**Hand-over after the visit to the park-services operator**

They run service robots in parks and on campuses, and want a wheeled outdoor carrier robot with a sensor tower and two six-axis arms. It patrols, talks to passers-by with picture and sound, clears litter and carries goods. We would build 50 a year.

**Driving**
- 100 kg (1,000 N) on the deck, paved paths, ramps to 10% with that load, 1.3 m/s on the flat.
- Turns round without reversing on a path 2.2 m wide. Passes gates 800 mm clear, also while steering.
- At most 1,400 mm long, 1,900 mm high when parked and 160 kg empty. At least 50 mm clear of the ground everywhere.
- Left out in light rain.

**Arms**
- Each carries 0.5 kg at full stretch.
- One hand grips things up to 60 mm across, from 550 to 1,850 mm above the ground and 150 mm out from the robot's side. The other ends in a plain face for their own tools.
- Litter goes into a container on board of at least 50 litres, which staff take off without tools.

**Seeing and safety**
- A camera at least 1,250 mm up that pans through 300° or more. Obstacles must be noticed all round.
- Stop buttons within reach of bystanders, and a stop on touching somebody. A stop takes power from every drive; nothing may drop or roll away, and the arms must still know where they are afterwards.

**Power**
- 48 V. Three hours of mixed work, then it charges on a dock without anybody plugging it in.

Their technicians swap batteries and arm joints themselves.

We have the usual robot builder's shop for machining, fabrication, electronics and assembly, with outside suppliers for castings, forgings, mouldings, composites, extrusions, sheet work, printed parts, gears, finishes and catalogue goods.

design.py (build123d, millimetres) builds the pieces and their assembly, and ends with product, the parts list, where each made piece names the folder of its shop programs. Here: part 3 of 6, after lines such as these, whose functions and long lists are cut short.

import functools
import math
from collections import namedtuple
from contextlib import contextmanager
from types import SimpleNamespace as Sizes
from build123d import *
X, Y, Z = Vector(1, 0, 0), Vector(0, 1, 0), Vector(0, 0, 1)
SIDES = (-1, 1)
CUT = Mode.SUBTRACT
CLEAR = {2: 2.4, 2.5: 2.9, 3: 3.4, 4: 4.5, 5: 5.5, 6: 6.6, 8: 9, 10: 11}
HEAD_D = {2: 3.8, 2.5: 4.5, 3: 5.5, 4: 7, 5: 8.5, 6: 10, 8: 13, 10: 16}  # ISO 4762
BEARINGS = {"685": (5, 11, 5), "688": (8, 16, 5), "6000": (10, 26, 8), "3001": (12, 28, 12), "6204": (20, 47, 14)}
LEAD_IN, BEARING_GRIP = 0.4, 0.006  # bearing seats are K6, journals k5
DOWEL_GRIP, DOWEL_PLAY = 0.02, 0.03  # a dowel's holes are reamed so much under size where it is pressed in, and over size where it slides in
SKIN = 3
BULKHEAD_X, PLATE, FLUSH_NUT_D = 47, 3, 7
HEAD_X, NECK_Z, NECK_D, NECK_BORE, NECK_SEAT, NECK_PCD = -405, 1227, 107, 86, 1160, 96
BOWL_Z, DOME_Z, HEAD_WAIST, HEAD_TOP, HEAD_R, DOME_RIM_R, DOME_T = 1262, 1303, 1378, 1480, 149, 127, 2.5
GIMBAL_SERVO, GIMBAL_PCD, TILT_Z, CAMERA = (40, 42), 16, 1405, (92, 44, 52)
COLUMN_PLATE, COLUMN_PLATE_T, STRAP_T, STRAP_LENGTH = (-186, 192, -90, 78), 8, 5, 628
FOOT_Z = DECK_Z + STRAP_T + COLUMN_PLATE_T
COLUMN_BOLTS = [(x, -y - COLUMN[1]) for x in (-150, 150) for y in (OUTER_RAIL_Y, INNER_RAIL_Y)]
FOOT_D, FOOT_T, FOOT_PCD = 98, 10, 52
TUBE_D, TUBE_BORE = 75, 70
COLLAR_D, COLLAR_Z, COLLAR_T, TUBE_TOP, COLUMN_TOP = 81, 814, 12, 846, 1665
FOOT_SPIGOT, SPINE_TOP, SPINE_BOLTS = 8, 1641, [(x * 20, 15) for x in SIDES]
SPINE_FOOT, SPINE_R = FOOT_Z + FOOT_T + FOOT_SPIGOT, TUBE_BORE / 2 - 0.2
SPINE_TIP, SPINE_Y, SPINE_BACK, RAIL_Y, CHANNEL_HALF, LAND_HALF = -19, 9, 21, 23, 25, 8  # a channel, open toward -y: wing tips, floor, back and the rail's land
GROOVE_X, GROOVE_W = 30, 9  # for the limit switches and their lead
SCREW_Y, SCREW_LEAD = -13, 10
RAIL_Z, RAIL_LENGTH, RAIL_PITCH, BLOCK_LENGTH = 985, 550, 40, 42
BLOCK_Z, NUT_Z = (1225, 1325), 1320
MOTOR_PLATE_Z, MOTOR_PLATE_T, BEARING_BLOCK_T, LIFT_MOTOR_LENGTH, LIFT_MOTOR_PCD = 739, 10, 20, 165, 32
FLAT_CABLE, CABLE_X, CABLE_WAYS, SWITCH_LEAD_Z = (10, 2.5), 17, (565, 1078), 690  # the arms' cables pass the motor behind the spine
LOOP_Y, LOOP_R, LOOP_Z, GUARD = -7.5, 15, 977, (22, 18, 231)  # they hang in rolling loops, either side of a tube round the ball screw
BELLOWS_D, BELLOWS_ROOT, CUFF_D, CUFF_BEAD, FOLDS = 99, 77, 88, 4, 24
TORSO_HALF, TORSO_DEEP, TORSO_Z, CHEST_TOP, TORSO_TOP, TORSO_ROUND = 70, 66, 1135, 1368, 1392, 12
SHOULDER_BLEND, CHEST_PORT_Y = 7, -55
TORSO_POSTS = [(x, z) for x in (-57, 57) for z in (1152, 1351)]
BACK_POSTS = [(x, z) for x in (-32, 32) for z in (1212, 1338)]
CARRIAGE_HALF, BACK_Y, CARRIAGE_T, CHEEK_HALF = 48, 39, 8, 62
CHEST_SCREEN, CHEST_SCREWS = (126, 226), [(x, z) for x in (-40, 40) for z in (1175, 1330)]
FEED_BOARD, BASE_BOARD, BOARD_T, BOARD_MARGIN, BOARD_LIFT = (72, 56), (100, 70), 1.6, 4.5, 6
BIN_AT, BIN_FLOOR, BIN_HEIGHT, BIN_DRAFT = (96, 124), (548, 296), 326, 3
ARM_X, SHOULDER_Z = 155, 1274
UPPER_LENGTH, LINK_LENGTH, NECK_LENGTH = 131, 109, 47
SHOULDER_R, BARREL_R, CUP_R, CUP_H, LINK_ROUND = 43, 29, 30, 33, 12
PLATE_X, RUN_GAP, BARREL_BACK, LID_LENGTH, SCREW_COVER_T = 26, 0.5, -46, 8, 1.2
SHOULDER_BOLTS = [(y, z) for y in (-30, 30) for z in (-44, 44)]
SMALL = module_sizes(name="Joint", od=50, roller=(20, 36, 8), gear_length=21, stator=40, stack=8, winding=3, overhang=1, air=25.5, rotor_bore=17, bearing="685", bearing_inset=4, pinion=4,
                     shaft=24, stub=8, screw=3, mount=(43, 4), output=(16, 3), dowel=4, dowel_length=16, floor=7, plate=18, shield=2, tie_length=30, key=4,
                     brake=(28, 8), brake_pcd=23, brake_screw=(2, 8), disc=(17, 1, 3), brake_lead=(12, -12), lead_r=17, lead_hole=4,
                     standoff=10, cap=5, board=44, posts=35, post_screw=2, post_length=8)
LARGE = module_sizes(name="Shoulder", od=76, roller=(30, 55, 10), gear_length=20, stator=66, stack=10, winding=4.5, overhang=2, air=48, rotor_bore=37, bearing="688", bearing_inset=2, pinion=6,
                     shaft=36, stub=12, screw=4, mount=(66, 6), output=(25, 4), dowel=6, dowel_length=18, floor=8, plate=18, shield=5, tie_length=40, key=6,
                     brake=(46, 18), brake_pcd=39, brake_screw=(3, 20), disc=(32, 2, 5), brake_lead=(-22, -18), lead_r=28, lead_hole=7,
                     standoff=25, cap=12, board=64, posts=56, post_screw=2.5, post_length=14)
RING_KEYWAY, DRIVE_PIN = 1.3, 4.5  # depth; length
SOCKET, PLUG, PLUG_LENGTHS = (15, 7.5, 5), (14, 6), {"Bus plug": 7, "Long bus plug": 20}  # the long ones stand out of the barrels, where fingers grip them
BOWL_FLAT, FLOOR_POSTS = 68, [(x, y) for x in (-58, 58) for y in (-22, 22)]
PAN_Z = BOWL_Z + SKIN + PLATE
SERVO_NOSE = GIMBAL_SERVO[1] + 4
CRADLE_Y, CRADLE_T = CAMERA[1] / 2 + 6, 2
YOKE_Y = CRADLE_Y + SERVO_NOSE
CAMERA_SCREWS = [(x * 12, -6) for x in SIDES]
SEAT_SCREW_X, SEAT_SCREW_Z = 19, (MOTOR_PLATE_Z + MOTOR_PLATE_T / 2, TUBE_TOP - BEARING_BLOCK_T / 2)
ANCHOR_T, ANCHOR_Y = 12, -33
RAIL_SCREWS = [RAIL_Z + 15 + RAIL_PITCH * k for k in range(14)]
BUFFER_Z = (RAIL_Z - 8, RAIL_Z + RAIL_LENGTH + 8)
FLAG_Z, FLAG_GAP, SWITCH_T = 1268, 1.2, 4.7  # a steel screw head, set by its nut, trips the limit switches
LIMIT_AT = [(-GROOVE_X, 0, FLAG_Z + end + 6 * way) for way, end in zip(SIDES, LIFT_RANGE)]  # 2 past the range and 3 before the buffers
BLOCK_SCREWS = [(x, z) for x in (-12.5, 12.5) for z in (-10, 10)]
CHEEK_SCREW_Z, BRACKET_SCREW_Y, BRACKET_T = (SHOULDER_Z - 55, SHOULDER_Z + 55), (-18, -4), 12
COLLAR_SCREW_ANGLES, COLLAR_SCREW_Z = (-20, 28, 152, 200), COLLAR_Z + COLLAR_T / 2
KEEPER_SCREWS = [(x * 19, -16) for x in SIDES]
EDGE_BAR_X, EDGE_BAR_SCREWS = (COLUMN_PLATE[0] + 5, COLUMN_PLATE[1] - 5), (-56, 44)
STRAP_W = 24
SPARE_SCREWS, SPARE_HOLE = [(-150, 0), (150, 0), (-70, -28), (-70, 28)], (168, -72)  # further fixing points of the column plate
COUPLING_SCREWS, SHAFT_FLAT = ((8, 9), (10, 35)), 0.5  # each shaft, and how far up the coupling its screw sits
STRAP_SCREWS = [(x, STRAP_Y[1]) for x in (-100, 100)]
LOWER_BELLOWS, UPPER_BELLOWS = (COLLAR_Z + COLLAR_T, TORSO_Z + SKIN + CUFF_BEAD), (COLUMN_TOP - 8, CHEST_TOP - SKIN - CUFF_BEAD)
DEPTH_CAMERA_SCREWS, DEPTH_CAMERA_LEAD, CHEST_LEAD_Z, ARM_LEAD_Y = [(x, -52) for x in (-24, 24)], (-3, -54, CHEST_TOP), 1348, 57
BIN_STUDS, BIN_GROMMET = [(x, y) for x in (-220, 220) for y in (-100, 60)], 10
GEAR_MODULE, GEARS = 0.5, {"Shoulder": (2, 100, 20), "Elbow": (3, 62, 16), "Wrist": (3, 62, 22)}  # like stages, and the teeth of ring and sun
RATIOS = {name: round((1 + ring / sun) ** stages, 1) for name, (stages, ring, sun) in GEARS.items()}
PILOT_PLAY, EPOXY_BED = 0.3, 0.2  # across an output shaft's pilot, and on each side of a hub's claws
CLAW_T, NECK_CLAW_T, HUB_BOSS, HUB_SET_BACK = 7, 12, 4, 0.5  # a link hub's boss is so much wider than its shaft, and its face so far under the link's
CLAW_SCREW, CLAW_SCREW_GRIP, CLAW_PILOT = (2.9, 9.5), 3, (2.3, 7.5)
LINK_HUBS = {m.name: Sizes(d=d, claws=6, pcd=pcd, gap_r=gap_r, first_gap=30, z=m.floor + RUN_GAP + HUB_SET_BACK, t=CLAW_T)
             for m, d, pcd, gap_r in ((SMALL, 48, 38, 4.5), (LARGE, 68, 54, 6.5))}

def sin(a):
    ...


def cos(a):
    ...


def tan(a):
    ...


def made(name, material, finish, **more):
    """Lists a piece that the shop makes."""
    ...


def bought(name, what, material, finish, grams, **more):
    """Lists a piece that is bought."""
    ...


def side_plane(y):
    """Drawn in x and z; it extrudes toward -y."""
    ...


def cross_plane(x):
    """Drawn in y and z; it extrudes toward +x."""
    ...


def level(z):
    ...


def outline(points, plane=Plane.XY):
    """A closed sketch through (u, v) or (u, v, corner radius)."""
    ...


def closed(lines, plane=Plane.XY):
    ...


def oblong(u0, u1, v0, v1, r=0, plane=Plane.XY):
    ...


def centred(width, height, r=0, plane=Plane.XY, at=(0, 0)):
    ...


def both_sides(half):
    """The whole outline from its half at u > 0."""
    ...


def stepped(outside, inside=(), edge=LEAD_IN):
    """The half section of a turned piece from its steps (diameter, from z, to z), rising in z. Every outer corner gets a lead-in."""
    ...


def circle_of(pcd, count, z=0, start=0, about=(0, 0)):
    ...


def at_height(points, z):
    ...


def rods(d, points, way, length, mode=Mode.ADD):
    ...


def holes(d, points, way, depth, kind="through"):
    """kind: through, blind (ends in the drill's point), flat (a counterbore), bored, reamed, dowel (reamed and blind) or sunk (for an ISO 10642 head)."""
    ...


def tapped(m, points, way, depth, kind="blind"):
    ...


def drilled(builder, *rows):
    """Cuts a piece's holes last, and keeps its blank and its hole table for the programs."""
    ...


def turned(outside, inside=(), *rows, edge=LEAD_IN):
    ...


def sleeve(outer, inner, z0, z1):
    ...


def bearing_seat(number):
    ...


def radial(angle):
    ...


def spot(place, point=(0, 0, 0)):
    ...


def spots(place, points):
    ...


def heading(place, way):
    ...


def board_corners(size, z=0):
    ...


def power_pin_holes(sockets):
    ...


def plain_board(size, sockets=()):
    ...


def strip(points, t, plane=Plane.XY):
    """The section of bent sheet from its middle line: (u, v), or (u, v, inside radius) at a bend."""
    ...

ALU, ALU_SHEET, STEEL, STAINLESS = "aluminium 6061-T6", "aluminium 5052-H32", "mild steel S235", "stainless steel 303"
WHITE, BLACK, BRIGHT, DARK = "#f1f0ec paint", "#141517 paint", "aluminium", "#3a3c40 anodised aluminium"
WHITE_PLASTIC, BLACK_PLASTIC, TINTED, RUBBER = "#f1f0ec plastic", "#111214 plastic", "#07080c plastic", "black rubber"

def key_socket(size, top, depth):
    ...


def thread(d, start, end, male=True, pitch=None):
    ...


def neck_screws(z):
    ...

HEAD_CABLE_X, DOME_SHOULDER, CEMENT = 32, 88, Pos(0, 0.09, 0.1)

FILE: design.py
def dome_profile(inset, low):
    """Three arcs that run into each other: cheek, shoulder and crown."""
    drop, bulge, hub, rise = HEAD_WAIST - DOME_Z, HEAD_R - DOME_RIM_R, HEAD_R - DOME_SHOULDER, HEAD_TOP - HEAD_WAIST - DOME_SHOULDER
    cheek, crown = (drop ** 2 + bulge ** 2) / (2 * bulge), DOME_SHOULDER + (hub ** 2 + rise ** 2) / (2 * rise)
    meet, start = math.degrees(math.acos(hub / (crown - DOME_SHOULDER))), -math.degrees(math.asin((HEAD_WAIST - low) / (cheek - inset)))
    arcs = [Edge.make_three_point_arc(*(Vector(centre) + radial(a) * (r - inset) for a in (a0, (a0 + a1) / 2, a1)))
            for centre, r, a0, a1 in (((HEAD_R - cheek, HEAD_WAIST), cheek, start, 0), ((hub, HEAD_WAIST), DOME_SHOULDER, 0, meet), ((0, HEAD_TOP - crown), crown, meet, 90))]
    return closed(arcs + Wire.make_polygon([arcs[-1] @ 1, (0, low), arcs[0] @ 0], close=False).edges(), Plane.XZ)


@made("Dome half", "PC", "#040406 gloss plastic")
def make_dome_half():  # two halves that leave their tool
    with BuildPart() as dome:
        revolve(dome_profile(0, DOME_Z) - dome_profile(DOME_T, DOME_Z - 10), Axis.Z, 180)
    return dome.part


@made("Head floor", "acrylic", BLACK_PLASTIC)
def make_head_floor():
    with BuildPart() as floor:
        rods(2 * DOME_RIM_R - 1, [(0, 0, DOME_Z)], -Z, SKIN)
        extrude(centred(100, 184, 24, level(DOME_Z)), -SKIN, mode=CUT)
        rods(CLEAR[3], at_height(FLOOR_POSTS, DOME_Z), -Z, SKIN, CUT)
    return floor.part


GIMBAL_UNIT, GIMBAL_FOOT = "gimbal servo 40, 24 V 10 W, 1 N m, absolute encoder, CAN", 30


@made("Gimbal base", ALU_SHEET, BLACK)
def make_gimbal_base():
    with BuildPart() as base:
        rods(NECK_D + 3, [(0, 0, PAN_Z)], -Z, PLATE)
        for d, points in ((CLEAR[5], neck_screws(PAN_Z)), (14, [(HEAD_CABLE_X, 0, PAN_Z)])):
            rods(d, points, -Z, PLATE, CUT)
        return drilled(base, holes(CLEAR[3], circle_of(GIMBAL_FOOT, 2, PAN_Z - PLATE), Z, PLATE, "sunk"))


@bought("Gimbal servo", GIMBAL_UNIT, "aluminium", DARK, 130)
def make_gimbal_servo():
    d, length = GIMBAL_SERVO
    return turned([(d, 0, length)], [(0, 0, length - 12), (24.1, length - 12, length)], tapped(3, circle_of(GIMBAL_FOOT, 2), Z, 7))


@bought("Gimbal servo output", GIMBAL_UNIT, "aluminium", BRIGHT, 20)
def make_gimbal_servo_output():
    return turned([(24, GIMBAL_SERVO[1] - 11.9, SERVO_NOSE)], (), tapped(3, circle_of(GIMBAL_PCD, 2, SERVO_NOSE), -Z, 8))


@made("Gimbal yoke", ALU_SHEET, BLACK)
def make_gimbal_yoke():
    foot, wall = PAN_Z + SERVO_NOSE + PLATE / 2, YOKE_Y + PLATE / 2
    with BuildPart() as yoke:
        extrude(strip([(-16, foot), (30, foot, 4), (wall, foot + wall - 30, 4), (wall, TILT_Z + 20)], PLATE, cross_plane(0)), 22, both=True)
        rods(CLEAR[3], circle_of(GIMBAL_PCD, 2, foot - PLATE), Z, 2 * PLATE, CUT)
        rods(CLEAR[3], [(x * GIMBAL_FOOT / 2, YOKE_Y, TILT_Z) for x in SIDES], Y, PLATE, CUT)
    return yoke.part


@made("Camera cradle", ALU_SHEET, BLACK)
def make_camera_cradle():
    wall, floor = CRADLE_Y - CRADLE_T / 2, -CAMERA[2] / 2 - CRADLE_T / 2
    with BuildPart() as cradle:
        extrude(strip([(-20, floor), (wall, floor, 2), (wall, 16)], CRADLE_T, cross_plane(0)), 20, both=True)
        rods(CLEAR[3], [(x * GIMBAL_PCD / 2, CRADLE_Y, 0) for x in SIDES], -Y, CRADLE_T, CUT)
        rods(CLEAR[3], at_height(CAMERA_SCREWS, 0), -Z, CAMERA[2], CUT)
    return cradle.part


@bought("Head camera", "zoom block camera, 12 V 4 W", "aluminium and glass", BLACK_PLASTIC, 260)
def make_head_camera():
    length, width, height = CAMERA
    with BuildPart() as camera:
        extrude(centred(width, height, 3, cross_plane(length / 2)), 24 - length)
        rods(width - 4, [(0, 0, 0)], -X, length / 2)
        rods(width - 10, [(-length / 2, 0, 0)], X, 3, CUT)
        return drilled(camera, tapped(3, at_height(CAMERA_SCREWS, -height / 2), Z, 8))


# ======== Lift column and torso, about the column's axis

BALL_SCREW = "ball screw and nut 16 x 10, thread 795 long, 10.8 kN"
GUIDE = f"profile rail and carriage miniature 15, two carriages, {RAIL_LENGTH} long, 4.61 kN"
LIFT_MOTOR = "servo gearmotor 42, 24 V 100 W, 4:1, 0.8 N m, with brake, absolute encoder and CAN driver"
NUT_SCREWS = [(19 * cos(a), SCREW_Y + 19 * sin(a)) for a in (0, 180, 225, 315)]


def foot_screws(z):
    return circle_of(FOOT_PCD, 3, z, 90)


@made("Column plate", ALU, BLACK)
def make_column_plate():
    with BuildPart() as plate:
        extrude(oblong(*COLUMN_PLATE, 3), -COLUMN_PLATE_T)
        rods(CLEAR[8], at_height(COLUMN_BOLTS, 0), -Z, COLUMN_PLATE_T, CUT)
        rods(30, [(0, 0, 0)], -Z, COLUMN_PLATE_T, CUT)  # cable way
        return drilled(plate, holes(CLEAR[6], at_height(foot_screws(0) + SPINE_BOLTS + [SPARE_HOLE], 0), -Z, COLUMN_PLATE_T), tapped(6, at_height(SPARE_SCREWS, 0), -Z, COLUMN_PLATE_T, "through"),
                       tapped(4, [(x, y, 0) for x in EDGE_BAR_X for y in EDGE_BAR_SCREWS], -Z, COLUMN_PLATE_T, "through"), holes(CLEAR[4], at_height(STRAP_SCREWS, 0), -Z, COLUMN_PLATE_T))


def flat_strap(x0, x1, screwed):
    with BuildPart() as strap:
        extrude(oblong(x0, x1, -STRAP_W / 2, STRAP_W / 2, 2), STRAP_T)
        rods(CLEAR[8], [(x, 0, 0) for x, _ in COLUMN_BOLTS[::2]], Z, STRAP_T, CUT)
        return drilled(strap, tapped(4, [(x, 0, STRAP_T) for x, _ in STRAP_SCREWS], -Z, STRAP_T, "through")) if screwed else strap.part


@made("Deck strap", ALU, BLACK)
def make_deck_strap():
    return flat_strap(-STRAP_LENGTH / 2 - 8, STRAP_LENGTH / 2 - 8, screwed=True)


@made("Packing strap", ALU, BLACK)
def make_packing_strap():
    return flat_strap(*COLUMN_PLATE[:2], screwed=False)


@made("Edge bar", ALU, BLACK)
def make_edge_bar():
    with BuildPart() as bar:
        extrude(oblong(-5, 5, *COLUMN_PLATE[2:]), 10)
        return drilled(bar, holes(CLEAR[4], [(0, y, 10) for y in EDGE_BAR_SCREWS], -Z, 10))


@made("Column foot", ALU, BLACK)
def make_column_foot():
    high = FOOT_T + FOOT_SPIGOT
    return turned([(FOOT_D, 0, FOOT_T), (TUBE_BORE - 0.4, FOOT_T, high)], [(30, 0, high)], tapped(6, foot_screws(0), Z, high, "through"), holes(CLEAR[6], at_height(SPINE_BOLTS, 0), Z, high))


def collar_screw(angle, d):
    return radial(angle) * (d / 2) + Z * COLLAR_SCREW_Z


@made("Column tube", ALU, BLACK)
def make_column_tube():
    ends = FOOT_Z + FOOT_T, TUBE_TOP
    return turned([(TUBE_D, *ends)], [(TUBE_BORE, *ends)], *[holes(CLEAR[4], [collar_screw(a, TUBE_D)], -radial(a), 3) for a in COLLAR_SCREW_ANGLES], edge=0)


@made("Column collar", ALU, BRIGHT)
def make_column_collar():
    """The bellows stand on it, and its screws tie the tube's top to the spine."""
    ends = COLLAR_Z, COLLAR_Z + COLLAR_T
    return turned([(COLLAR_D, *ends)], [(TUBE_D + 0.3, *ends)], *[holes(CLEAR[4], [collar_screw(a, COLLAR_D)], -radial(a), 3.5, "sunk") for a in COLLAR_SCREW_ANGLES])


def channel_outline():
    """What stands across the spine's channel, seated on its floor."""
    return outline(both_sides([(CHANNEL_HALF - 0.2, SPINE_Y, 2), (CHANNEL_HALF - 0.2, -22, 4), (12, -32, 4)]))


def seat_screws(y, z):
    return [(x * SEAT_SCREW_X, y, z) for x in SIDES]


@made("Bearing block", ALU, BRIGHT)
def make_bearing_block():  # holds the ball screw's fixed bearing
    _, outer, width = BEARINGS["3001"]
    with BuildPart() as block:
        extrude(channel_outline(), -BEARING_BLOCK_T)
        return drilled(block, holes(outer - 4, [(0, SCREW_Y, 0)], -Z, BEARING_BLOCK_T), holes(bearing_seat("3001"), [(0, SCREW_Y, 0)], -Z, width, "bored"),
                       tapped(4, at_height(KEEPER_SCREWS, 0), -Z, 9), tapped(5, seat_screws(SPINE_Y, -BEARING_BLOCK_T / 2), -Y, 15))


@made("Bearing keeper", ALU, BRIGHT)
def make_bearing_keeper():
    with BuildPart() as keeper:
        extrude(outline(both_sides([(CHANNEL_HALF - 1, SPINE_Y - 1, 2), (CHANNEL_HALF - 1, -22, 4), (12, -31, 4)])), PLATE)
        rods(20, [(0, SCREW_Y, 0)], Z, PLATE, CUT)
        rods(CLEAR[4], at_height(KEEPER_SCREWS, 0), Z, PLATE, CUT)
    return keeper.part


@made("Screw guard", ALU, BRIGHT)
def make_screw_guard():
    return sleeve(*GUARD[:2], 0, GUARD[2])


@made("Column cap", ALU, BLACK)
def make_column_cap():
    high, seat = COLUMN_TOP - SPINE_TOP, BEARINGS["6000"]
    return turned([(BELLOWS_ROOT - 2, SPINE_TOP, COLUMN_TOP - 8), (99, COLUMN_TOP - 8, COLUMN_TOP)], (),
                  holes(bearing_seat("6000"), [(0, SCREW_Y, SPINE_TOP)], Z, seat[2], "bored"), holes(seat[1] - 4, [(0, SCREW_Y, SPINE_TOP)], Z, seat[2] + 4, "flat"),
                  holes(CLEAR[6], at_height(SPINE_BOLTS, SPINE_TOP), Z, high), holes(11, at_height(SPINE_BOLTS, COLUMN_TOP), -Z, 7, "flat"), edge=1)


def spine_section():
    """As extruded, with stock on the rail's land."""
    with BuildSketch() as section:
        Circle(SPINE_R)
        add(outline(both_sides([(CHANNEL_HALF, SPINE_Y), (CHANNEL_HALF, SPINE_TIP), (TUBE_D, SPINE_TIP), (TUBE_D, SPINE_BACK), (LAND_HALF, SPINE_BACK), (LAND_HALF, RAIL_Y + 1)])), mode=Mode.INTERSECT)
        add([oblong(x * GROOVE_X, x * TUBE_D, -GROOVE_W / 2, GROOVE_W / 2) for x in SIDES], mode=CUT)
        fillet(section.vertices(), 0.5)
    return section.sketch.face()


def cable_ways(y):
    return [(x * CABLE_X, y, z) for x in SIDES for z in CABLE_WAYS]


@made("Lift spine", ALU, BRIGHT)
def make_lift_spine():  # stands on the foot and is propped by the tube's top
    web = SPINE_BACK - SPINE_Y
    with BuildPart() as spine:
        extrude(level(SPINE_FOOT) * spine_section(), SPINE_TOP - SPINE_FOOT, dir=Z)
        split(bisect_by=side_plane(RAIL_Y))
        return drilled(spine, tapped(6, at_height(SPINE_BOLTS, SPINE_FOOT), Z, 16), tapped(6, at_height(SPINE_BOLTS, SPINE_TOP), -Z, 16),
                       tapped(3, [(0, RAIL_Y, z) for z in RAIL_SCREWS], -Y, 9), tapped(4, [(0, RAIL_Y, z) for z in BUFFER_Z], -Y, 10),
                       tapped(3, LIMIT_AT, X, GROOVE_X - CHANNEL_HALF, "through"), holes(6, [(-GROOVE_X, 0, SWITCH_LEAD_Z)], X, GROOVE_X - CHANNEL_HALF),
                       holes(14, cable_ways(SPINE_BACK), -Y, web), *[holes(CLEAR[5], seat_screws(SPINE_BACK, z), -Y, web, "sunk") for z in SEAT_SCREW_Z],
                       *[tapped(4, [collar_screw(a, 2 * SPINE_R)], -radial(a), *((9.5, "through") if sin(a) < 0 else (8,))) for a in COLLAR_SCREW_ANGLES])


@made("Motor plate", ALU, BRIGHT)
def make_motor_plate():
    with BuildPart() as plate:
        extrude(channel_outline(), MOTOR_PLATE_T)
        rods(18, [(0, SCREW_Y, 0)], Z, MOTOR_PLATE_T, CUT)
        return drilled(plate, holes(CLEAR[3], circle_of(LIFT_MOTOR_PCD, 4, 0, 45, (0, SCREW_Y)), Z, MOTOR_PLATE_T), tapped(5, seat_screws(SPINE_Y, MOTOR_PLATE_T / 2), -Y, 15))


def flatted(steps, d, z0, z1):
    """A shaft with a flat for a set screw."""
    with BuildPart() as shaft:
        revolve(stepped(steps), Axis.Z)
        extrude(oblong(-d, d, z0, z1, 0, side_plane(SHAFT_FLAT - d / 2)), d, mode=CUT)
    return shaft.part


@bought("Lift motor", LIFT_MOTOR, "aluminium and steel", BLACK, 780)
def make_lift_motor():
    return turned([(42, -LIFT_MOTOR_LENGTH, 0), (17.8, 0, 2)], [(0, -LIFT_MOTOR_LENGTH, -20), (8.1, -20, 2)], tapped(3, circle_of(LIFT_MOTOR_PCD, 4, 0, 45), -Z, 8))


@bought("Lift motor shaft", LIFT_MOTOR, "steel", "steel", 18)
def make_lift_motor_shaft():
    return flatted([(8, -19.9, 26)], 8, 10, 26)


@bought("Lift coupling", "jaw coupling 25 x 44, bores 8 and 10, for M4 set screws", "aluminium", BRIGHT, 45)
def make_lift_coupling():
    return turned([(25, 0, 18), (23, 18, 26), (25, 26, 44)], [(8.03, 0, 22), (10.03, 22, 44)], tapped(4, [(0, -12.5, z) for _, z in COUPLING_SCREWS], Y, 10, "through"))


@bought("Ball screw", BALL_SCREW, "bearing steel", "steel", 1230, threads=[thread(12, (0, 0, TUBE_TOP - 31), (0, 0, TUBE_TOP - 12), pitch=1)])
def make_ball_screw():
    end = MOTOR_PLATE_Z + 38
    return flatted([(10, end, TUBE_TOP - 31), (12, TUBE_TOP - 31, TUBE_TOP), (16, TUBE_TOP, SPINE_TOP - 1), (9.99, SPINE_TOP - 1, SPINE_TOP + 10)], 10, end, end + 16)


@bought("Ball nut", BALL_SCREW, "bearing steel", "steel", 241)
def make_ball_nut():
    with BuildPart() as nut:
        revolve(stepped([(48, -10, 0), (27.96, 0, 47)], [(16.1, -10, 47)]), Axis.Z)
        extrude(centred(60, 40, 0, level(-10)), 60, mode=Mode.INTERSECT)
        rods(CLEAR[5], [(x, y - SCREW_Y, 0) for x, y in NUT_SCREWS], -Z, 10, CUT)
    return nut.part


@bought("Bearing lock nut", "self-locking bearing nut M12 x 1, hexagon 19 with a 9 collar", "steel", "blackened steel", 20, threads=[thread(12, (0, 0, 0), (0, 0, -17), False, 1)])
def make_bearing_lock_nut():
    with BuildPart() as nut:
        rods(16.5, [(0, 0, 0)], -Z, 9)
        extrude(outline([p[:2] for p in circle_of(19 / cos(30), 6)], level(-9)), -8)
        rods(12, [(0, 0, 0)], -Z, 17, CUT)
    return nut.part


@bought("Lift rail", GUIDE, "bearing steel", "steel", 580)
def make_lift_rail():
    with BuildPart() as rail:
        extrude(outline(both_sides([(7.5, 0), (7.5, 5), (6.3, 6), (6.3, 7), (7.5, 8), (7.5, 10)]), level(RAIL_Z)), RAIL_LENGTH)
        rods(3.5, [(0, 0, z) for z in RAIL_SCREWS], Y, 10, CUT)
        rods(6, [(0, 5.5, z) for z in RAIL_SCREWS], Y, 4.5, CUT)
    return rail.part


@bought("Rail block", GUIDE, "bearing steel", "steel", 59)
def make_rail_block():
    with BuildPart() as block:
        extrude(oblong(-16, 16, 4, 16, 0, level(-BLOCK_LENGTH / 2)), BLOCK_LENGTH)
        extrude(outline(both_sides([(7.55, 0), (7.55, 5.02), (6.35, 6.02), (6.35, 6.98), (7.55, 7.98), (7.55, 10.3)])), BLOCK_LENGTH, both=True, mode=CUT)
        return drilled(block, tapped(3, [(x, 16, z) for x, z in BLOCK_SCREWS], -Y, 4))


@bought("Lift buffer", "rubber buffer 14 x 9 with M4 stud", "rubber NR on steel", RUBBER, 4, threads=[thread(4, (0, 0, 0), (0, 0, -8))])
def make_lift_buffer():
    return turned([(4, -8, 0), (14, 0, 9)])


@bought("Limit switch", "flat inductive proximity switch 24 V, 2.5 mm range, 8 x 4.7 x 24", "PBT", "#e07a1a plastic", 6)
def make_limit_switch():
    with BuildPart() as switch:
        extrude(centred(8, 24, 1, cross_plane(0)), -SWITCH_T)
        rods(3.2, [(0, 0, 0)], -X, SWITCH_T, CUT)
        rods(6, [(2 - SWITCH_T, 0, 0)], -X, 2, CUT)
    return switch.part


@made("Carriage back", ALU, BRIGHT)
def make_carriage_back():
    half, rear = CARRIAGE_HALF + CARRIAGE_T, BACK_Y + CARRIAGE_T
    with BuildPart() as back:
        extrude(oblong(-half, half, BLOCK_Z[0] - 20, BLOCK_Z[1] + 19, 3, side_plane(rear)), CARRIAGE_T)
        return drilled(back, holes(CLEAR[3], [(x, rear, z + mid) for x, z in BLOCK_SCREWS for mid in BLOCK_Z], -Y, CARRIAGE_T),
                       holes(CLEAR[4], [(x * (half - CARRIAGE_T / 2), rear, z) for x in SIDES for z in (*CHEEK_SCREW_Z, SHOULDER_Z)], -Y, CARRIAGE_T),
                       tapped(4, [(x, rear, z) for x, z in BACK_POSTS], -Y, CARRIAGE_T, "through"),
                       tapped(3, [(x, rear, SHOULDER_Z + z) for x, z, _ in board_corners(FEED_BOARD)], -Y, CARRIAGE_T, "through"))


@made("Shoulder plate", ALU, BRIGHT)
def make_shoulder_plate():  # countersunk from both faces, to serve left and right
    with BuildPart() as plate:
        extrude(outline([(-50, -CHEEK_HALF, 4), (BACK_Y, -CHEEK_HALF), (BACK_Y, CHEEK_HALF), (-50, CHEEK_HALF, 4)], cross_plane(0)), CARRIAGE_T)
        rods(36, [(0, -6, z) for z in (-34, 22)], X, CARRIAGE_T, CUT)
        return drilled(plate, tapped(5, [(0, y, z) for y, z in [*SHOULDER_BOLTS, (0, FLAG_Z - SHOULDER_Z)]], X, CARRIAGE_T, "through"),
                       *[holes(CLEAR[5], [(x, y, NUT_Z + BRACKET_T / 2 - SHOULDER_Z) for y in BRACKET_SCREW_Y], way, CARRIAGE_T - 3, "sunk") for x, way in ((0, X), (CARRIAGE_T, -X))],
                       tapped(4, [(CARRIAGE_T / 2, BACK_Y, z - SHOULDER_Z) for z in (*CHEEK_SCREW_Z, SHOULDER_Z)], -Y, 10), tapped(4, [(CARRIAGE_T / 2, ANCHOR_Y, -CHEEK_HALF)], Z, 10))


@made("Nut bracket", ALU, BRIGHT)
def make_nut_bracket():  # the nut floats in its bore; its screws are tightened with the carriage down, the cap's with it up
    stem, ear, slot_end = CHANNEL_HALF - 1, SPINE_R + 2.2, SPINE_TIP - 8
    with BuildPart() as bracket:
        extrude(outline(both_sides([(CARRIAGE_HALF, -44), (CARRIAGE_HALF, 4), (ear, 4, 2), (ear, slot_end, 5), (stem, slot_end, 5), (stem, SPINE_Y - 2, 3)])), BRACKET_T)
        rods(29, [(0, SCREW_Y, 0)], Z, BRACKET_T, CUT)
        return drilled(bracket, tapped(5, at_height(NUT_SCREWS, BRACKET_T), -Z, BRACKET_T, "through"),
                       *[tapped(5, [(x * CARRIAGE_HALF, y, BRACKET_T / 2) for y in BRACKET_SCREW_Y], X * -x, CARRIAGE_HALF - ear, "through") for x in SIDES])


def anchor_screws(z):
    return [(x * (CARRIAGE_HALF + CARRIAGE_T / 2), ANCHOR_Y, z) for x in SIDES]


@made("Cable anchor", "PA12", BLACK_PLASTIC)
def make_cable_anchor():  # the flat cables are bonded into its slots
    half, lug, slot_y = CARRIAGE_HALF + CARRIAGE_T, FLAT_CABLE[0] / 2 + 1.6, LOOP_Y - LOOP_R
    with BuildPart() as anchor:
        extrude(centred(2 * half, 14, 2, at=(0, ANCHOR_Y)), -ANCHOR_T)
        for x in SIDES:
            extrude(oblong(x * CABLE_X - lug, x * CABLE_X + lug, ANCHOR_Y, slot_y + 3, 1), -ANCHOR_T)
            extrude(centred(FLAT_CABLE[0] + 0.2, FLAT_CABLE[1] + 0.3, 1, at=(x * CABLE_X, slot_y)), -ANCHOR_T, mode=CUT)
        rods(CLEAR[4], anchor_screws(0), -Z, ANCHOR_T, CUT)
    return anchor.part


def bellows(length, first, cuff):
    """From its narrow cuff at z = 0 to the wide one, whose bead the torso's shells close on."""
    wall, last, bead = 1, length - cuff, length - CUFF_BEAD
    pitch, root = (last - first) / FOLDS, BELLOWS_ROOT / 2
    folds = [(r, first + pitch * (k + part)) for k in range(FOLDS) for r, part in ((root + 1, 0), (BELLOWS_D / 2, 0.5))] + [(root + 1, last)]
    outside = [(root + 2, 0), (root + 2, first - 4), *folds, (CUFF_D / 2, last + 4), (CUFF_D / 2, bead), (CUFF_D / 2 + CUFF_BEAD, bead), (CUFF_D / 2 + CUFF_BEAD, length)]
    inside = [(root - wall - 0.3, 0), *[(r - 2 * wall, z) for r, z in folds], (CUFF_D / 2 - 2 * wall, last + 4.5), (CUFF_D / 2 - 2 * wall, length)]
    with BuildPart() as boot:
        revolve(outline(outside + inside[::-1], Plane.XZ), Axis.Z)
    return boot.part


@bought("Bellows tie", "weatherproof cable tie 3.6 x 290", "PA66", BLACK_PLASTIC, 1.5, flexible=True)
def make_bellows_tie():  # drawn without its head
    return sleeve(BELLOWS_ROOT + 6, BELLOWS_ROOT + 3.6, 0.2, 3.8)


@bought("Lower bellows", f"round bellows 99 x 75, {FOLDS} folds, 90 to 520 long", "rubber CR", RUBBER, 190)
def make_lower_bellows():
    return bellows(LOWER_BELLOWS[1] - LOWER_BELLOWS[0], 22, 13)


@bought("Upper bellows", f"round bellows 99 x 75, {FOLDS} folds, 100 to 520 long", "rubber CR", RUBBER, 180)
def make_upper_bellows():
    return bellows(UPPER_BELLOWS[0] - UPPER_BELLOWS[1], 8, 36)


def torso_half(way, top, inset):
    with BuildPart() as half:
        extrude(oblong(inset - TORSO_HALF, TORSO_HALF - inset, TORSO_Z + inset, top - inset, TORSO_ROUND - inset, side_plane(0)), -way * (TORSO_DEEP - inset))
        fillet(half.faces().sort_by(Axis((0, 0, 0), Y * way))[-1].edges(), (TORSO_ROUND - 1 if way > 0 else 5) - inset)
        if not inset:
            rim, tip = SHOULDER_R + 1.7, TORSO_HALF + SHOULDER_BLEND
            blend = both_sides([(TORSO_HALF, rim + SHOULDER_BLEND), (TORSO_HALF, rim, SHOULDER_BLEND), (tip, rim), (tip, SHOULDER_R)])
            revolve(outline(blend, side_plane(0).shift_origin((0, 0, SHOULDER_Z))), Axis((0, 0, SHOULDER_Z), X * -way), 180)
    return half.part


def torso_openings():
    rods(CUFF_D, [(0, 0, TORSO_Z)], Z, TORSO_TOP, CUT)
    rods(2 * SHOULDER_R + 1, [(-ARM_X, 0, SHOULDER_Z)], X, 2 * ARM_X, CUT)


@made("Chest shell", "PA12", WHITE)
def make_chest_shell():
    with BuildPart() as shell:
        add(torso_half(-1, CHEST_TOP, 0))
        add(torso_half(-1, CHEST_TOP, SKIN), mode=CUT)
        rods(9, [(x, 0, z) for x, z in TORSO_POSTS], -Y, TORSO_DEEP - 1)
        torso_openings()
        rods(2.8, [(x, 0, z) for x, z in TORSO_POSTS], -Y, 14, CUT)
        rods(CLEAR[3], [(x, -TORSO_DEEP, z) for x, z in CHEST_SCREWS], Y, SKIN, CUT)
        rods(14, [(0, -TORSO_DEEP, CHEST_LEAD_Z)], Y, SKIN, CUT)  # the screen's cable
        rods(CLEAR[3], at_height(DEPTH_CAMERA_SCREWS, CHEST_TOP), -Z, SKIN, CUT)
        rods(4, [(-TORSO_HALF, CHEST_PORT_Y, SHOULDER_Z)], X, 2 * TORSO_HALF, CUT)
        rods(8, [DEPTH_CAMERA_LEAD], -Z, SKIN, CUT)  # the camera's cable
    return shell.part


@made("Back shell", "PA12", WHITE)
def make_back_shell():
    seat = BACK_Y + CARRIAGE_T
    with BuildPart() as shell:
        add(torso_half(1, TORSO_TOP, 0))
        add(torso_half(1, TORSO_TOP, SKIN), mode=CUT)
        extrude(outline(both_sides([(TORSO_HALF - 1, CHEST_TOP - SKIN), (TORSO_HALF - 1, TORSO_TOP - 1, TORSO_ROUND - 1)]), side_plane(0)), -SKIN)  # closes the step
        rods(12, [(x, 0, z) for x, z in TORSO_POSTS], Y, TORSO_DEEP - 2)
        rods(13, [(x, seat, z) for x, z in BACK_POSTS], Y, TORSO_DEEP - seat - 1)
        torso_openings()
        extrude(oblong(0, ARM_LEAD_Y + 3.5, SHOULDER_Z - 3.5, SHOULDER_Z + 3.5, 3, cross_plane(0)), ARM_X, both=True, mode=CUT)  # open notches for the arms' leads
        for posts, y, screw in ((TORSO_POSTS, 0, 3.9), (BACK_POSTS, seat, CLEAR[4])):
            rods(screw, [(x, y, z) for x, z in posts], Y, TORSO_DEEP, CUT)
            rods(8.5, [(x, y + 4, z) for x, z in posts], Y, TORSO_DEEP, CUT)
    return shell.part


@bought("Chest screen", "10 inch panel computer with single-pair Ethernet and USB host, 12 V 5 W", "glass and aluminium", "#0b1024 plastic", 330)
def make_chest_screen():
    with BuildPart() as screen:
        extrude(centred(*CHEST_SCREEN, 8, side_plane(-TORSO_DEEP), (0, (TORSO_Z + CHEST_TOP) / 2)), 7)
        fillet(screen.faces().sort_by(Axis.Y)[0].edges(), 3)
        return drilled(screen, tapped(3, [(x, -TORSO_DEEP, z) for x, z in CHEST_SCREWS], -Y, 4.2))


@bought("Depth camera", "depth camera bar, USB 5 V 2.5 W", "aluminium and glass", WHITE, 140)
def make_depth_camera():
    with BuildPart() as camera:
        extrude(oblong(-TORSO_HALF, TORSO_HALF, -TORSO_DEEP - 12, -30, 12, level(CHEST_TOP)), TORSO_TOP - CHEST_TOP + 1)
        fillet(camera.faces().sort_by(Axis.Z)[-1].edges() + camera.faces().sort_by(Axis.Z)[0].edges(), 4)
        rods(CUFF_D + 4, [(0, 0, CHEST_TOP)], Z, 30, CUT)
        extrude(centred(116, 15, 7, side_plane(-TORSO_DEEP - 10), (0, CHEST_TOP + 11.5)), 2, mode=CUT)
        return drilled(camera, tapped(3, at_height(DEPTH_CAMERA_SCREWS, CHEST_TOP), Z, 7))


@bought("Depth camera glass", "depth camera bar, USB 5 V 2.5 W", "glass", "#0b1024 plastic", 10)
def make_depth_camera_glass():
    with BuildPart() as glass:
        extrude(centred(116, 15, 7, side_plane(-TORSO_DEEP - 10), (0, CHEST_TOP + 11.5)), 2.5)
        rods(8, [(x, -TORSO_DEEP - 12, CHEST_TOP + 11.5) for x in (-36, -12, 36)], -Y, 1, CUT)
    return glass.part


# turn on the board, and place along that edge
FEED_SOCKETS = {name: Rot(0, 0, turn) * Pos(at, FEED_BOARD[turn % 180 == 0] / 2, BOARD_T)
                for name, (turn, at) in {"left supply": (0, 15), "right supply": (0, -15), "screen": (180, -15), "left": (-90, 0), "right": (90, 0)}.items()}


@made("Feed board", "FR4", "green")
def make_feed_board():
    return plain_board(FEED_BOARD, FEED_SOCKETS.values())


@bought("Bin", "open stacking crate 600 x 350 x 326", "PP", "#0c0d0c plastic", 2100)
def make_bin():
    grow = 2 * tan(BIN_DRAFT)
    mouth = [size + grow * BIN_HEIGHT for size in BIN_FLOOR]
    with BuildPart() as crate:
        extrude(centred(*BIN_FLOOR, 22), BIN_HEIGHT, taper=-BIN_DRAFT)
        for z, thick in ((BIN_HEIGHT - 5, 5), (BIN_HEIGHT - 48, 3)):
            extrude(centred(mouth[0] + 20, mouth[1] + 20, 36, level(z)), thick)
        extrude(centred(BIN_FLOOR[0] + 14, BIN_FLOOR[1] + 14, 26, level(22)), 4)
        for x in (-235, -195, 195, 235):
            extrude(outline(both_sides([(BIN_FLOOR[1] / 2 + 6, 24), (mouth[1] / 2 + 9, BIN_HEIGHT - 2)]), cross_plane(x)), 1.5, both=True)
        for y in (-105, -60, 60, 105):
            extrude(outline(both_sides([(BIN_FLOOR[0] / 2 + 6, 24), (mouth[0] / 2 + 9, BIN_HEIGHT - 2)]), side_plane(y)), 1.5, both=True)
        extrude(centred(BIN_FLOOR[0] - 5, BIN_FLOOR[1] - 5, 19.5, level(SKIN)), BIN_HEIGHT, taper=-BIN_DRAFT, mode=CUT)
        rods(BIN_GROMMET, at_height(BIN_STUDS, 0), Z, SKIN, CUT)
    return crate.part


@bought("Bin stud", "snap stud M5 for a rubber grommet of 7 bore", "stainless steel", "steel", 4, threads=[thread(5, (0, 0, 0), (0, 0, -8))])
def make_bin_stud():
    with BuildPart() as stud:
        revolve(outline([(0, -8), (2.5, -8), (2.5, 0), (3.5, 0), (3.5, 4.5), (4.1, 4.8), (4.1, 6), (2.6, 10), (0, 10)], Plane.XZ), Axis.Z)
        key_socket(3, 10, 3)
    return stud.part


# ======== Joint modules: a gear housing and a motor housing tied together, output toward +z

def tie_points(m, z):
    return circle_of(m.tie_pcd, 3, z, 60)


def post_points(m, z):
    return circle_of(m.posts, 2, z)


def motor_lead(m, z):
    return radial(135) * m.lead_r + Z * z


def mount_points(m, z=0):
    return circle_of(*m.mount, z, 180 / m.mount[1])


def output_points(m, z):
    return circle_of(*m.output, z)


def dowel_points(m, z):
    return circle_of(*m.output, z, 180 / m.output[1])


def brake_points(m, z):
    return circle_of(m.brake_pcd, 3, z, 30)


def drive_pins(m, z):
    return circle_of((m.roller[0] + m.stub) / 2, 3, z, 30)

def gear_housing(m):
    """It ends a nip short, so that the tie screws clamp ring gear and output bearing against its lip."""
    back = m.split + m.nip
    return turned([(m.od, back, 0)], [(m.roller[1], back, -m.lip), (m.roller[1] - 5, -m.lip, 0)],
                  tapped(m.screw, mount_points(m), -Z, 2.5 * m.screw), tapped(m.tie, tie_points(m, back), Z, 9.5),
                  tapped(m.key, [(m.od / 2, 0, m.ring_screw)], -X, (m.od - m.roller[1]) / 2 + 0.5, "through"))


def motor_housing(m):
    seat = bearing_seat(m.bearing)
    return turned([(m.od, m.motor_back, m.split), (m.roller[1] - 0.04, m.split, m.gear_back)],
                  [(m.stator + 0.05, m.motor_back, m.stack_front), (m.stator - 2, m.stack_front, m.web_back), (seat, m.web_back, m.gear_back - 1), (round(seat) - 1.6, m.gear_back - 1, m.gear_back)],
                  holes(2.7, tie_points(m, m.motor_back), Z, m.split - m.motor_back))


def end_shield(m):
    seat, floor = BEARINGS[m.bearing][1] + 0.03, m.rear_bearing - 5.2  # the bearing finds its own depth, and is bonded there
    spigot, through = m.motor_back + m.overhang, m.shield + m.overhang
    return turned([(m.od, m.shield_back, m.motor_back), (m.stator, m.motor_back, spigot), (round(seat) + 5, spigot, floor + 5)], [(round(seat) - 1.6, m.shield_back, floor), (seat, floor, floor + 5)],
                  holes(2.7, tie_points(m, m.shield_back), Z, m.shield), tapped(m.post_screw, post_points(m, m.shield_back), Z, through, "through"),
                  holes(m.lead_hole, [motor_lead(m, m.shield_back)], Z, through), tapped(m.brake_screw[0], brake_points(m, m.shield_back), Z, through, "through"))


def output_shaft(m):
    socket, head = m.gear_front + 6.5, m.gear_front + 12
    return turned([(m.roller[0] + 0.01, m.gear_front + 0.3, -m.lip), (m.shaft, -m.lip, m.nose)],
                  [(m.stub, m.gear_front + 0.3, socket), (0, socket, head), (HEAD_D[m.screw] + 1, head, m.nose)], holes(CLEAR[m.screw], [(0, 0, socket)], Z, head - socket),
                  tapped(m.screw, output_points(m, m.nose), -Z, 2.5 * m.screw), holes(m.dowel - DOWEL_GRIP, dowel_points(m, m.nose), -Z, m.dowel_length / 2 + 1, "dowel"),
                  holes(m.screw, drive_pins(m, m.gear_front + 0.3), Z, DRIVE_PIN + 0.5, "blind"))


def rotor_shaft(m):
    journal, front, back, collar = BEARINGS[m.bearing][0], m.web_back, m.rear_bearing, m.stack_front + m.overhang
    return turned([(m.pinion + 0.02, m.shaft_end, back - 5.5), (journal + BEARING_GRIP, back - 5.5, back), (journal + 1.6, back, m.stack_back), (m.rotor_bore - 0.03, m.stack_back, collar),
                   (m.rotor_bore + 2, collar, collar + 1.5), (journal + 1.6, collar + 1.5, front), (journal + BEARING_GRIP, front, m.gear_back), (m.pinion + 0.02, m.gear_back, m.gear_back + 6)], edge=0.3)


def plug_z(m):
    return m.board_z + SOCKET[2] / 2


def module_cap(m):
    """Its two posts hold the driver board down; the windows at its sides take the cables' side pull off the bus plugs."""
    wall, r = 1.4, m.od / 2
    with BuildPart() as cap:
        revolve(outline([(0, m.back), (r - 1.5, m.back), (r, m.back + 1.5), (r, m.shield_back), (r - wall, m.shield_back), (r - wall, m.back + wall + 0.7), (r - wall - 0.7, m.back + wall), (0, m.back + wall)], Plane.XZ), Axis.Z)
        rods(HEAD_D[m.post_screw] + 2.6, post_points(m, m.back), Z, m.cap - BOARD_T)
        rods(7, tie_points(m, m.shield_back), -Z, 3, CUT)
        extrude(centred(PLUG[0] + 0.7, PLUG[1] + 0.7, 0, side_plane(m.od), (0, plug_z(m))), 2 * m.od, mode=CUT)
        rods(CLEAR[m.post_screw], post_points(m, m.back), Z, m.cap, CUT)
        rods(HEAD_D[m.post_screw] + 0.6, post_points(m, m.back), Z, m.post_screw + 0.3, CUT)
    return cap.part


def driver_board(m):
    with BuildPart() as board:
        rods(m.board, [(0, 0, 0)], Z, BOARD_T)
        rods(m.post_screw + 0.2, post_points(m, 0), Z, BOARD_T, CUT)
        power_pin_holes(driver_sockets(m))
    return board.part


def roller_ring(m, outer):
    bore, outside, _ = m.roller
    middle = (bore + outside) / 2
    return sleeve(*((outside, middle + 0.1) if outer else (middle, bore)), m.gear_front, -m.lip)


def ring_gear(m):
    """A set screw stands in its keyway."""
    with BuildPart() as ring:
        revolve(stepped([(m.roller[1] - 0.02, m.gear_back, m.gear_front)], [(m.roller[1] - 5, m.gear_back, m.gear_front)], 0), Axis.Z)
        extrude(centred(m.key + 0.1, 2 * m.key, m.key / 2 + 0.05, cross_plane(m.roller[1] / 2 - RING_KEYWAY), (0, m.ring_screw)), 3, mode=CUT)
    return ring.part


def planet_carrier(m, gears):  # the planets of all stages are drawn as one
    ring, sun = (teeth * GEAR_MODULE for teeth in GEARS[gears][1:])
    with BuildPart() as carrier:
        revolve(stepped([(ring - 0.4, m.gear_front - 5, m.gear_front - 1), (m.roller[0] + 5, m.gear_front - 1, m.gear_front), (m.stub - 0.03, m.gear_front, m.gear_front + 6)], edge=0), Axis.Z)
        rods(m.screw - 0.02, drive_pins(m, m.gear_front), Z, DRIVE_PIN)
        rods((ring - sun) / 2 - 0.6, circle_of((ring + sun) / 2, 3, m.gear_back + 1), Z, m.gear_length - 5)
        return drilled(carrier, tapped(m.screw, [(0, 0, m.gear_front + 6)], -Z, 7.5))


def sun_gear(m, gears):
    return turned([(GEARS[gears][2] * GEAR_MODULE, m.gear_back, m.gear_front - 5.5)], [(m.pinion, m.gear_back, m.gear_back + 7), (0, m.gear_back + 7, m.gear_front - 5.5)], edge=0)


def stator(m):
    back, front = m.stack_back - m.winding, m.stack_front + m.winding
    return turned([(m.stator - 4, back, m.stack_back), (m.stator, m.stack_back, m.stack_front), (m.stator - 4, m.stack_front, front)],
                  [(m.air + 2.6, back, m.stack_back), (m.air, m.stack_back, m.stack_front), (m.air + 2.6, m.stack_front, front)], edge=0)


def rotor(m):
    return sleeve(m.air - 0.8, m.rotor_bore, m.stack_back - m.overhang, m.stack_front + m.overhang)


SMALL.motor, LARGE.motor = "frameless torque motor 40 x 8, bore 17, 0.1 N m, 24 V", "frameless torque motor 66 x 10, bore 37, 0.62 N m, 24 V"
SMALL.output_bearing, LARGE.output_bearing = "sealed crossed roller bearing 20 x 36 x 8, 3.1 kN", "sealed crossed roller bearing 30 x 55 x 10, 8.36 kN"
SMALL.holding_brake, LARGE.holding_brake = "spring-applied brake 0.08 N m, 24 V 3 W, bore 4, 28 x 8", "spring-applied brake 0.5 N m, 24 V 7 W, bore 6, 46 x 18"
REDUCERS = {name: f"{stages}-stage planetary reducer set {RATIOS[name]:g}:1, module {GEAR_MODULE}, ring {ring} and suns {sun} teeth, output by three pins" for name, (stages, ring, sun) in GEARS.items()}


@made("Joint gear housing", ALU, BRIGHT)
def make_joint_gear_housing():
    return gear_housing(SMALL)


@made("Joint motor housing", ALU, "#76787c anodised aluminium")
def make_joint_motor_housing():
    return motor_housing(SMALL)


@made("Joint end shield", ALU, BRIGHT)
def make_joint_end_shield():
    return end_shield(SMALL)


@made("Joint output shaft", "aluminium 7075-T6", BRIGHT)
def make_joint_output_shaft():
    return output_shaft(SMALL)


@made("Joint rotor shaft", STAINLESS, "steel")
def make_joint_rotor_shaft():
    return rotor_shaft(SMALL)


@made("Joint driver cap", "PA12", BLACK_PLASTIC)
def make_joint_driver_cap():
    return module_cap(SMALL)


@made("Joint driver board", "FR4", "green")
def make_joint_driver_board():
    return driver_board(SMALL)


@bought("Joint roller bearing outer ring", SMALL.output_bearing, "bearing steel", "steel", 23)
def make_joint_roller_outer_ring():
    return roller_ring(SMALL, outer=True)


@bought("Joint roller bearing inner ring", SMALL.output_bearing, "bearing steel", "steel", 17)
def make_joint_roller_inner_ring():
    return roller_ring(SMALL, outer=False)


@bought("Joint stator", SMALL.motor, "laminated steel and copper", "copper", 60)
def make_joint_stator():
    return stator(SMALL)


@bought("Joint rotor", SMALL.motor, "steel with magnets", "nickel", 22)
def make_joint_rotor():
    return rotor(SMALL)


@made("Shoulder gear housing", ALU, BRIGHT)
def make_shoulder_gear_housing():
    return gear_housing(LARGE)


@made("Shoulder motor housing", ALU, "#76787c anodised aluminium")
def make_shoulder_motor_housing():
    return motor_housing(LARGE)


@made("Shoulder end shield", ALU, BRIGHT)
def make_shoulder_end_shield():
    return end_shield(LARGE)


@made("Shoulder output shaft", "aluminium 7075-T6", BRIGHT)
def make_shoulder_output_shaft():
    return output_shaft(LARGE)


@made("Shoulder rotor shaft", STAINLESS, "steel")
def make_shoulder_rotor_shaft():
    return rotor_shaft(LARGE)


@made("Shoulder driver cap", "PA12", BLACK_PLASTIC)
def make_shoulder_driver_cap():
    return module_cap(LARGE)


@made("Shoulder driver board", "FR4", "green")
def make_shoulder_driver_board():
    return driver_board(LARGE)


@bought("Shoulder roller bearing outer ring", LARGE.output_bearing, "bearing steel", "steel", 70)
def make_shoulder_roller_outer_ring():
    return roller_ring(LARGE, outer=True)


@bought("Shoulder roller bearing inner ring", LARGE.output_bearing, "bearing steel", "steel", 50)
def make_shoulder_roller_inner_ring():
    return roller_ring(LARGE, outer=False)


@bought("Shoulder stator", LARGE.motor, "laminated steel and copper", "copper", 165)
def make_shoulder_stator():
    return stator(LARGE)


@bought("Shoulder rotor", LARGE.motor, "steel with magnets", "nickel", 62)
def make_shoulder_rotor():
    return rotor(LARGE)


@bought("Shoulder ring gear", REDUCERS["Shoulder"], "steel", "steel", 65)
def make_shoulder_ring_gear():
    return ring_gear(LARGE)


@bought("Shoulder planet carrier", REDUCERS["Shoulder"], "steel", "steel", 150)
def make_shoulder_planet_carrier():
    return planet_carrier(LARGE, "Shoulder")


@bought("Shoulder sun gear", REDUCERS["Shoulder"], "steel", "steel", 7)
def make_shoulder_sun_gear():
    return sun_gear(LARGE, "Shoulder")


@bought("Elbow ring gear", REDUCERS["Elbow"], "steel", "steel", 43)
def make_elbow_ring_gear():
    return ring_gear(SMALL)


@bought("Elbow planet carrier", REDUCERS["Elbow"], "steel", "steel", 68)
def make_elbow_planet_carrier():
    return planet_carrier(SMALL, "Elbow")


@bought("Elbow sun gear", REDUCERS["Elbow"], "steel", "steel", 6)
def make_elbow_sun_gear():
    return sun_gear(SMALL, "Elbow")


@bought("Wrist ring gear", REDUCERS["Wrist"], "steel", "steel", 43)
def make_wrist_ring_gear():
    return ring_gear(SMALL)


@bought("Wrist planet carrier", REDUCERS["Wrist"], "steel", "steel", 68)
def make_wrist_planet_carrier():
    return planet_carrier(SMALL, "Wrist")


@bought("Wrist sun gear", REDUCERS["Wrist"], "steel", "steel", 6)
def make_wrist_sun_gear():
    return sun_gear(SMALL, "Wrist")


@bought("Encoder magnet", "diametric encoder magnet 5 x 1.5", "neodymium", "nickel", 0.2)
def make_encoder_magnet():
    return turned([(5, -1.5, 0)], edge=0)


BUS_CONNECTOR = "keyed friction-lock wire-to-board connector, two 20 A and three signal contacts"


def plug_nose(play):
    return outline([(-6.5 - play, 0.8), (6.5 + play, 0.8), (6.5 + play, 3), (5.3, 4.2), (-6.5 - play, 4.2)], side_plane(0))


@bought("Bus socket", f"socket of a {BUS_CONNECTOR}", "PA6 with gilt contacts", "#d9d2bd plastic", 1.5)
def make_bus_socket():
    """Its origin lies on the board, under the middle of its mouth, which faces +y."""
    with BuildPart() as socket:
        extrude(oblong(-SOCKET[0] / 2, SOCKET[0] / 2, -SOCKET[1], 0), SOCKET[2])
        extrude(plug_nose(-0.02), 4.5, mode=CUT)
    return socket.part


def bus_plug(length):
    with BuildPart() as plug:
        extrude(outline(both_sides([(PLUG[0] / 2, 0), (PLUG[0] / 2, length - 2), (4, length)]), level((SOCKET[2] - PLUG[1]) / 2)), PLUG[1])
        extrude(plug_nose(0), 4.3)
    return plug.part


@bought("Bus plug", f"moulded plug of a {BUS_CONNECTOR}", "PA6", BLACK_PLASTIC, 1.8)
def make_bus_plug():
    return bus_plug(PLUG_LENGTHS["Bus plug"])


@bought("Long bus plug", f"moulded plug with long grip of a {BUS_CONNECTOR}", "PA6", BLACK_PLASTIC, 3)
def make_long_bus_plug():
    return bus_plug(PLUG_LENGTHS["Long bus plug"])


@made("Plug boot", "rubber EPDM", RUBBER)
def make_plug_boot():
    """Drawn free, 0.2 larger than a barrel's plug window; its hollow back fits a roll module's cap."""
    with BuildPart() as boot:
        extrude(centred(PLUG[0] + 4.2, PLUG[1] + 4.4, 1.6, side_plane(4)), 8)
        rods(SMALL.od, [(0, -SMALL.od / 2, -PLUG[0])], Z, 2 * PLUG[0], CUT)
        extrude(centred(PLUG[0] - 0.2, PLUG[1] - 0.2, 0, side_plane(4)), 8, mode=CUT)
    return boot.part


def driver_sockets(m):
    """They hang under the board, beside the brake."""
    return [Rot(0, 0, turn) * Pos(0, m.board / 2) * Rot(0, 180, 0) for turn in (0, 180)]


def brake_screw_seats(m):
    return brake_points(m, m.brake_screw[0] + 0.5 - m.brake[1])


def brake_body(m):
    (d, length), (disc, front, back), bore, screw = m.brake, m.disc, m.pinion + 6, m.brake_screw[0]
    with BuildPart() as body:
        revolve(stepped([(d, -length, 0)], [(bore, -length, -back - 0.1), (disc + 1, -back - 0.1, 0.1 - front), (bore, 0.1 - front, 0)], 0), Axis.Z)
        rods(screw + 0.2, brake_points(m, 0), -Z, length, CUT)
        rods(HEAD_D[screw] + 0.4, brake_screw_seats(m), -Z, length, CUT)
    return body.part


def brake_disc(m):
    disc, front, back = m.disc
    return turned([(m.pinion + 4.5, -2 * back, -back), (disc, -back, -front)], [(m.pinion, -2 * back, -front)], edge=0)


@bought("Joint brake body", SMALL.holding_brake, "steel", "zinc steel", 28)
def make_joint_brake_body():
    return brake_body(SMALL)


@bought("Joint brake disc", SMALL.holding_brake, "steel with linings", "blackened steel", 3)
def make_joint_brake_disc():
    return brake_disc(SMALL)


@bought("Shoulder brake body", LARGE.holding_brake, "steel", "zinc steel", 135)
def make_shoulder_brake_body():
    return brake_body(LARGE)


@bought("Shoulder brake disc", LARGE.holding_brake, "steel with linings", "blackened steel", 13)
def make_shoulder_brake_disc():
    return brake_disc(LARGE)


# ======== Arm links

def pitch_seat(m):
    """Where a pitch module's mounting face lies in its barrel."""
    return Location(Plane((PLATE_X - RUN_GAP - m.floor, 0, 0), x_dir=Z, z_dir=X))


def roll_seat(length):
    """Where a roll module's mounting face lies in a link's cup."""
    return Location(Plane((0, 0, SMALL.floor - length), x_dir=X, z_dir=-Z))


def module_seat(m, seat, depth):
    """The bore, shaft hole and sunk screw holes that take a module."""
    out = heading(seat, Z)
    rods(m.od + 0.5, [seat.position], -out, depth, CUT)
    rods(m.shaft + 1.5, [seat.position], out, m.floor, CUT)
    rods(CLEAR[m.screw], spots(seat, mount_points(m)), out, m.floor, CUT)
    rods(HEAD_D[m.screw] + 0.7, spots(seat, mount_points(m, m.floor - m.screw - 0.2)), out, m.screw + 0.2, CUT)


def hub_web(m):
    """The height over a module's face at which the screws of a link's hub bear."""
    return m.floor + RUN_GAP + m.plate - 2.2 - m.screw


def claw_gap(hub, bed=0):
    """The gap between two claws, lying along +x; its flanks are nearly radial, so that torque doesn't spread the nylon."""
    half, r, rim = 90 / hub.claws, hub.gap_r - bed, hub.d
    apex = hub.pcd / 2 - r / sin(half)
    return outline([(apex, 0, r)] + [(rim, side * (rim - apex) * tan(half)) for side in SIDES], level(hub.z))


def claw_gaps(hub, bed=0):
    return [Rot(0, 0, hub.first_gap + 360 * k / hub.claws) * claw_gap(hub, bed) for k in range(hub.claws)]


def claw_outline(hub, bed=0):
    return (closed([Edge.make_circle(hub.d / 2 + bed)], level(hub.z)) - claw_gaps(hub, bed)).face()


def claw_screws(hub, up):
    return circle_of(hub.pcd, hub.claws, hub.z + up)


def link_hub(m):
    """Screwed and dowelled to a pitch module's shaft, metal on metal; its claws pass the torque on to the printed link."""
    hub, top = LINK_HUBS[m.name], hub_web(m)
    with BuildPart() as piece:
        revolve(stepped([(hub.d, hub.z, hub.z + hub.t), (m.shaft + HUB_BOSS, hub.z + hub.t, top)], [(m.shaft + PILOT_PLAY, hub.z, m.nose), (0, m.nose, top)]), Axis.Z)
        extrude(claw_gaps(hub), hub.t, mode=CUT)
        return drilled(piece, holes(m.dowel + DOWEL_PLAY, dowel_points(m, top), -Z, top - m.nose, "reamed"), holes(CLEAR[m.screw], output_points(m, top), -Z, top - m.nose),
                       holes(CLEAR[3], claw_screws(hub, 0), Z, hub.t), holes(HEAD_D[3] + 1, claw_screws(hub, 0), Z, hub.t - CLAW_SCREW_GRIP, "flat"))


def arm_link(m, top_r, length):
    """A side plate round the hub on the pitch module's shaft, running down into the cup of the next roll module."""
    outer, seat, hub = PLATE_X + m.plate, pitch_seat(m), LINK_HUBS[m.name]
    with BuildPart() as link:
        if top_r > CUP_R:
            shoulder = -top_r * tan(12.5)
            half = [(CUP_R, -length), (CUP_R, shoulder - (top_r - CUP_R) / tan(25), 60), (top_r, shoulder, top_r), (top_r, top_r, top_r)]
        else:
            half = [(CUP_R, -length), (CUP_R, CUP_R, CUP_R)]
        extrude(outline(both_sides(half), cross_plane(PLATE_X)), m.plate)
        extrude(outline([(-CUP_R, -CUP_R, CUP_R), (PLATE_X, -CUP_R), (PLATE_X, CUP_R), (-CUP_R, CUP_R, CUP_R)], level(-length)), CUP_H)
        fillet([e for e in link.edges() if e.center().X > outer - 0.01 or e.center().Z < 0.01 - length], LINK_ROUND)
        fillet([e for e in link.edges().filter_by(Axis.Y) if (e.center() - Vector(PLATE_X, 0, CUP_H - length)).length < 0.01], 7)
        module_seat(SMALL, roll_seat(length), CUP_H + 2)
        extrude(seat * Pos(0, 0, hub.t) * claw_outline(hub, EPOXY_BED), -hub.t - HUB_SET_BACK, mode=CUT)
        rods(m.shaft + HUB_BOSS + 2 * EPOXY_BED, [seat.position], X, hub_web(m) + RUN_GAP, CUT)
        rods(CLAW_PILOT[0], spots(seat, claw_screws(hub, hub.t)), X, CLAW_PILOT[1], CUT)
        rods(m.shaft, [(outer, 0, 0)], -X, m.plate, CUT)
        rods(m.shaft + 4, [(outer, 0, 0)], -X, SCREW_COVER_T, CUT)
    return link.part


@made("Upper arm link", "PA12", WHITE)
def make_upper_arm_link():
    return arm_link(LARGE, SHOULDER_R, UPPER_LENGTH)


@made("Arm link", "PA12", WHITE)
def make_arm_link():
    return arm_link(SMALL, CUP_R, LINK_LENGTH)


@made("Shoulder link hub", ALU, BRIGHT)
def make_shoulder_link_hub():
    return link_hub(LARGE)


@made("Joint link hub", ALU, BRIGHT)
def make_joint_link_hub():
    return link_hub(SMALL)


@made("Shoulder screw cover", "ASA", WHITE_PLASTIC)
def make_shoulder_screw_cover():  # flush in the link
    return turned([(LARGE.shaft + 3.7, -SCREW_COVER_T, 0)], edge=0)


@made("Joint screw cover", "ASA", WHITE_PLASTIC)
def make_joint_screw_cover():  # flush in the link
    return turned([(SMALL.shaft + 3.7, -SCREW_COVER_T, 0)], edge=0)


@bought("Flange cap", f"push-on protective cap for a {SMALL.shaft} shaft", "rubber EPDM", RUBBER, 3)
def make_flange_cap():  # drawn free
    return turned([(SMALL.shaft + 3, -1.5, 6.5)], [(0, -1.5, 0), (SMALL.shaft - 0.6, 0, 6.5)])


def plug_x(m):
    """Where the bus plugs of a pitch module lie along its barrel."""
    return spot(pitch_seat(m), (0, 0, plug_z(m))).X


def plug_windows(m, more=0):
    extrude(centred(PLUG[1] + 4.2 + more, PLUG[0] + 4 + more, 1.5, side_plane(m.od), (plug_x(m), 0)), 2 * m.od, mode=CUT)


def lid_catch(play):
    """The bead that a barrel's lid snaps over, with a ramp for putting it on."""
    return [(BARREL_BACK - back, BARREL_R - under + play) for back, under in ((0, 2), (1.2, 2), (1.2, 1.4), (1.6, 1.4), (3, 2.1))]
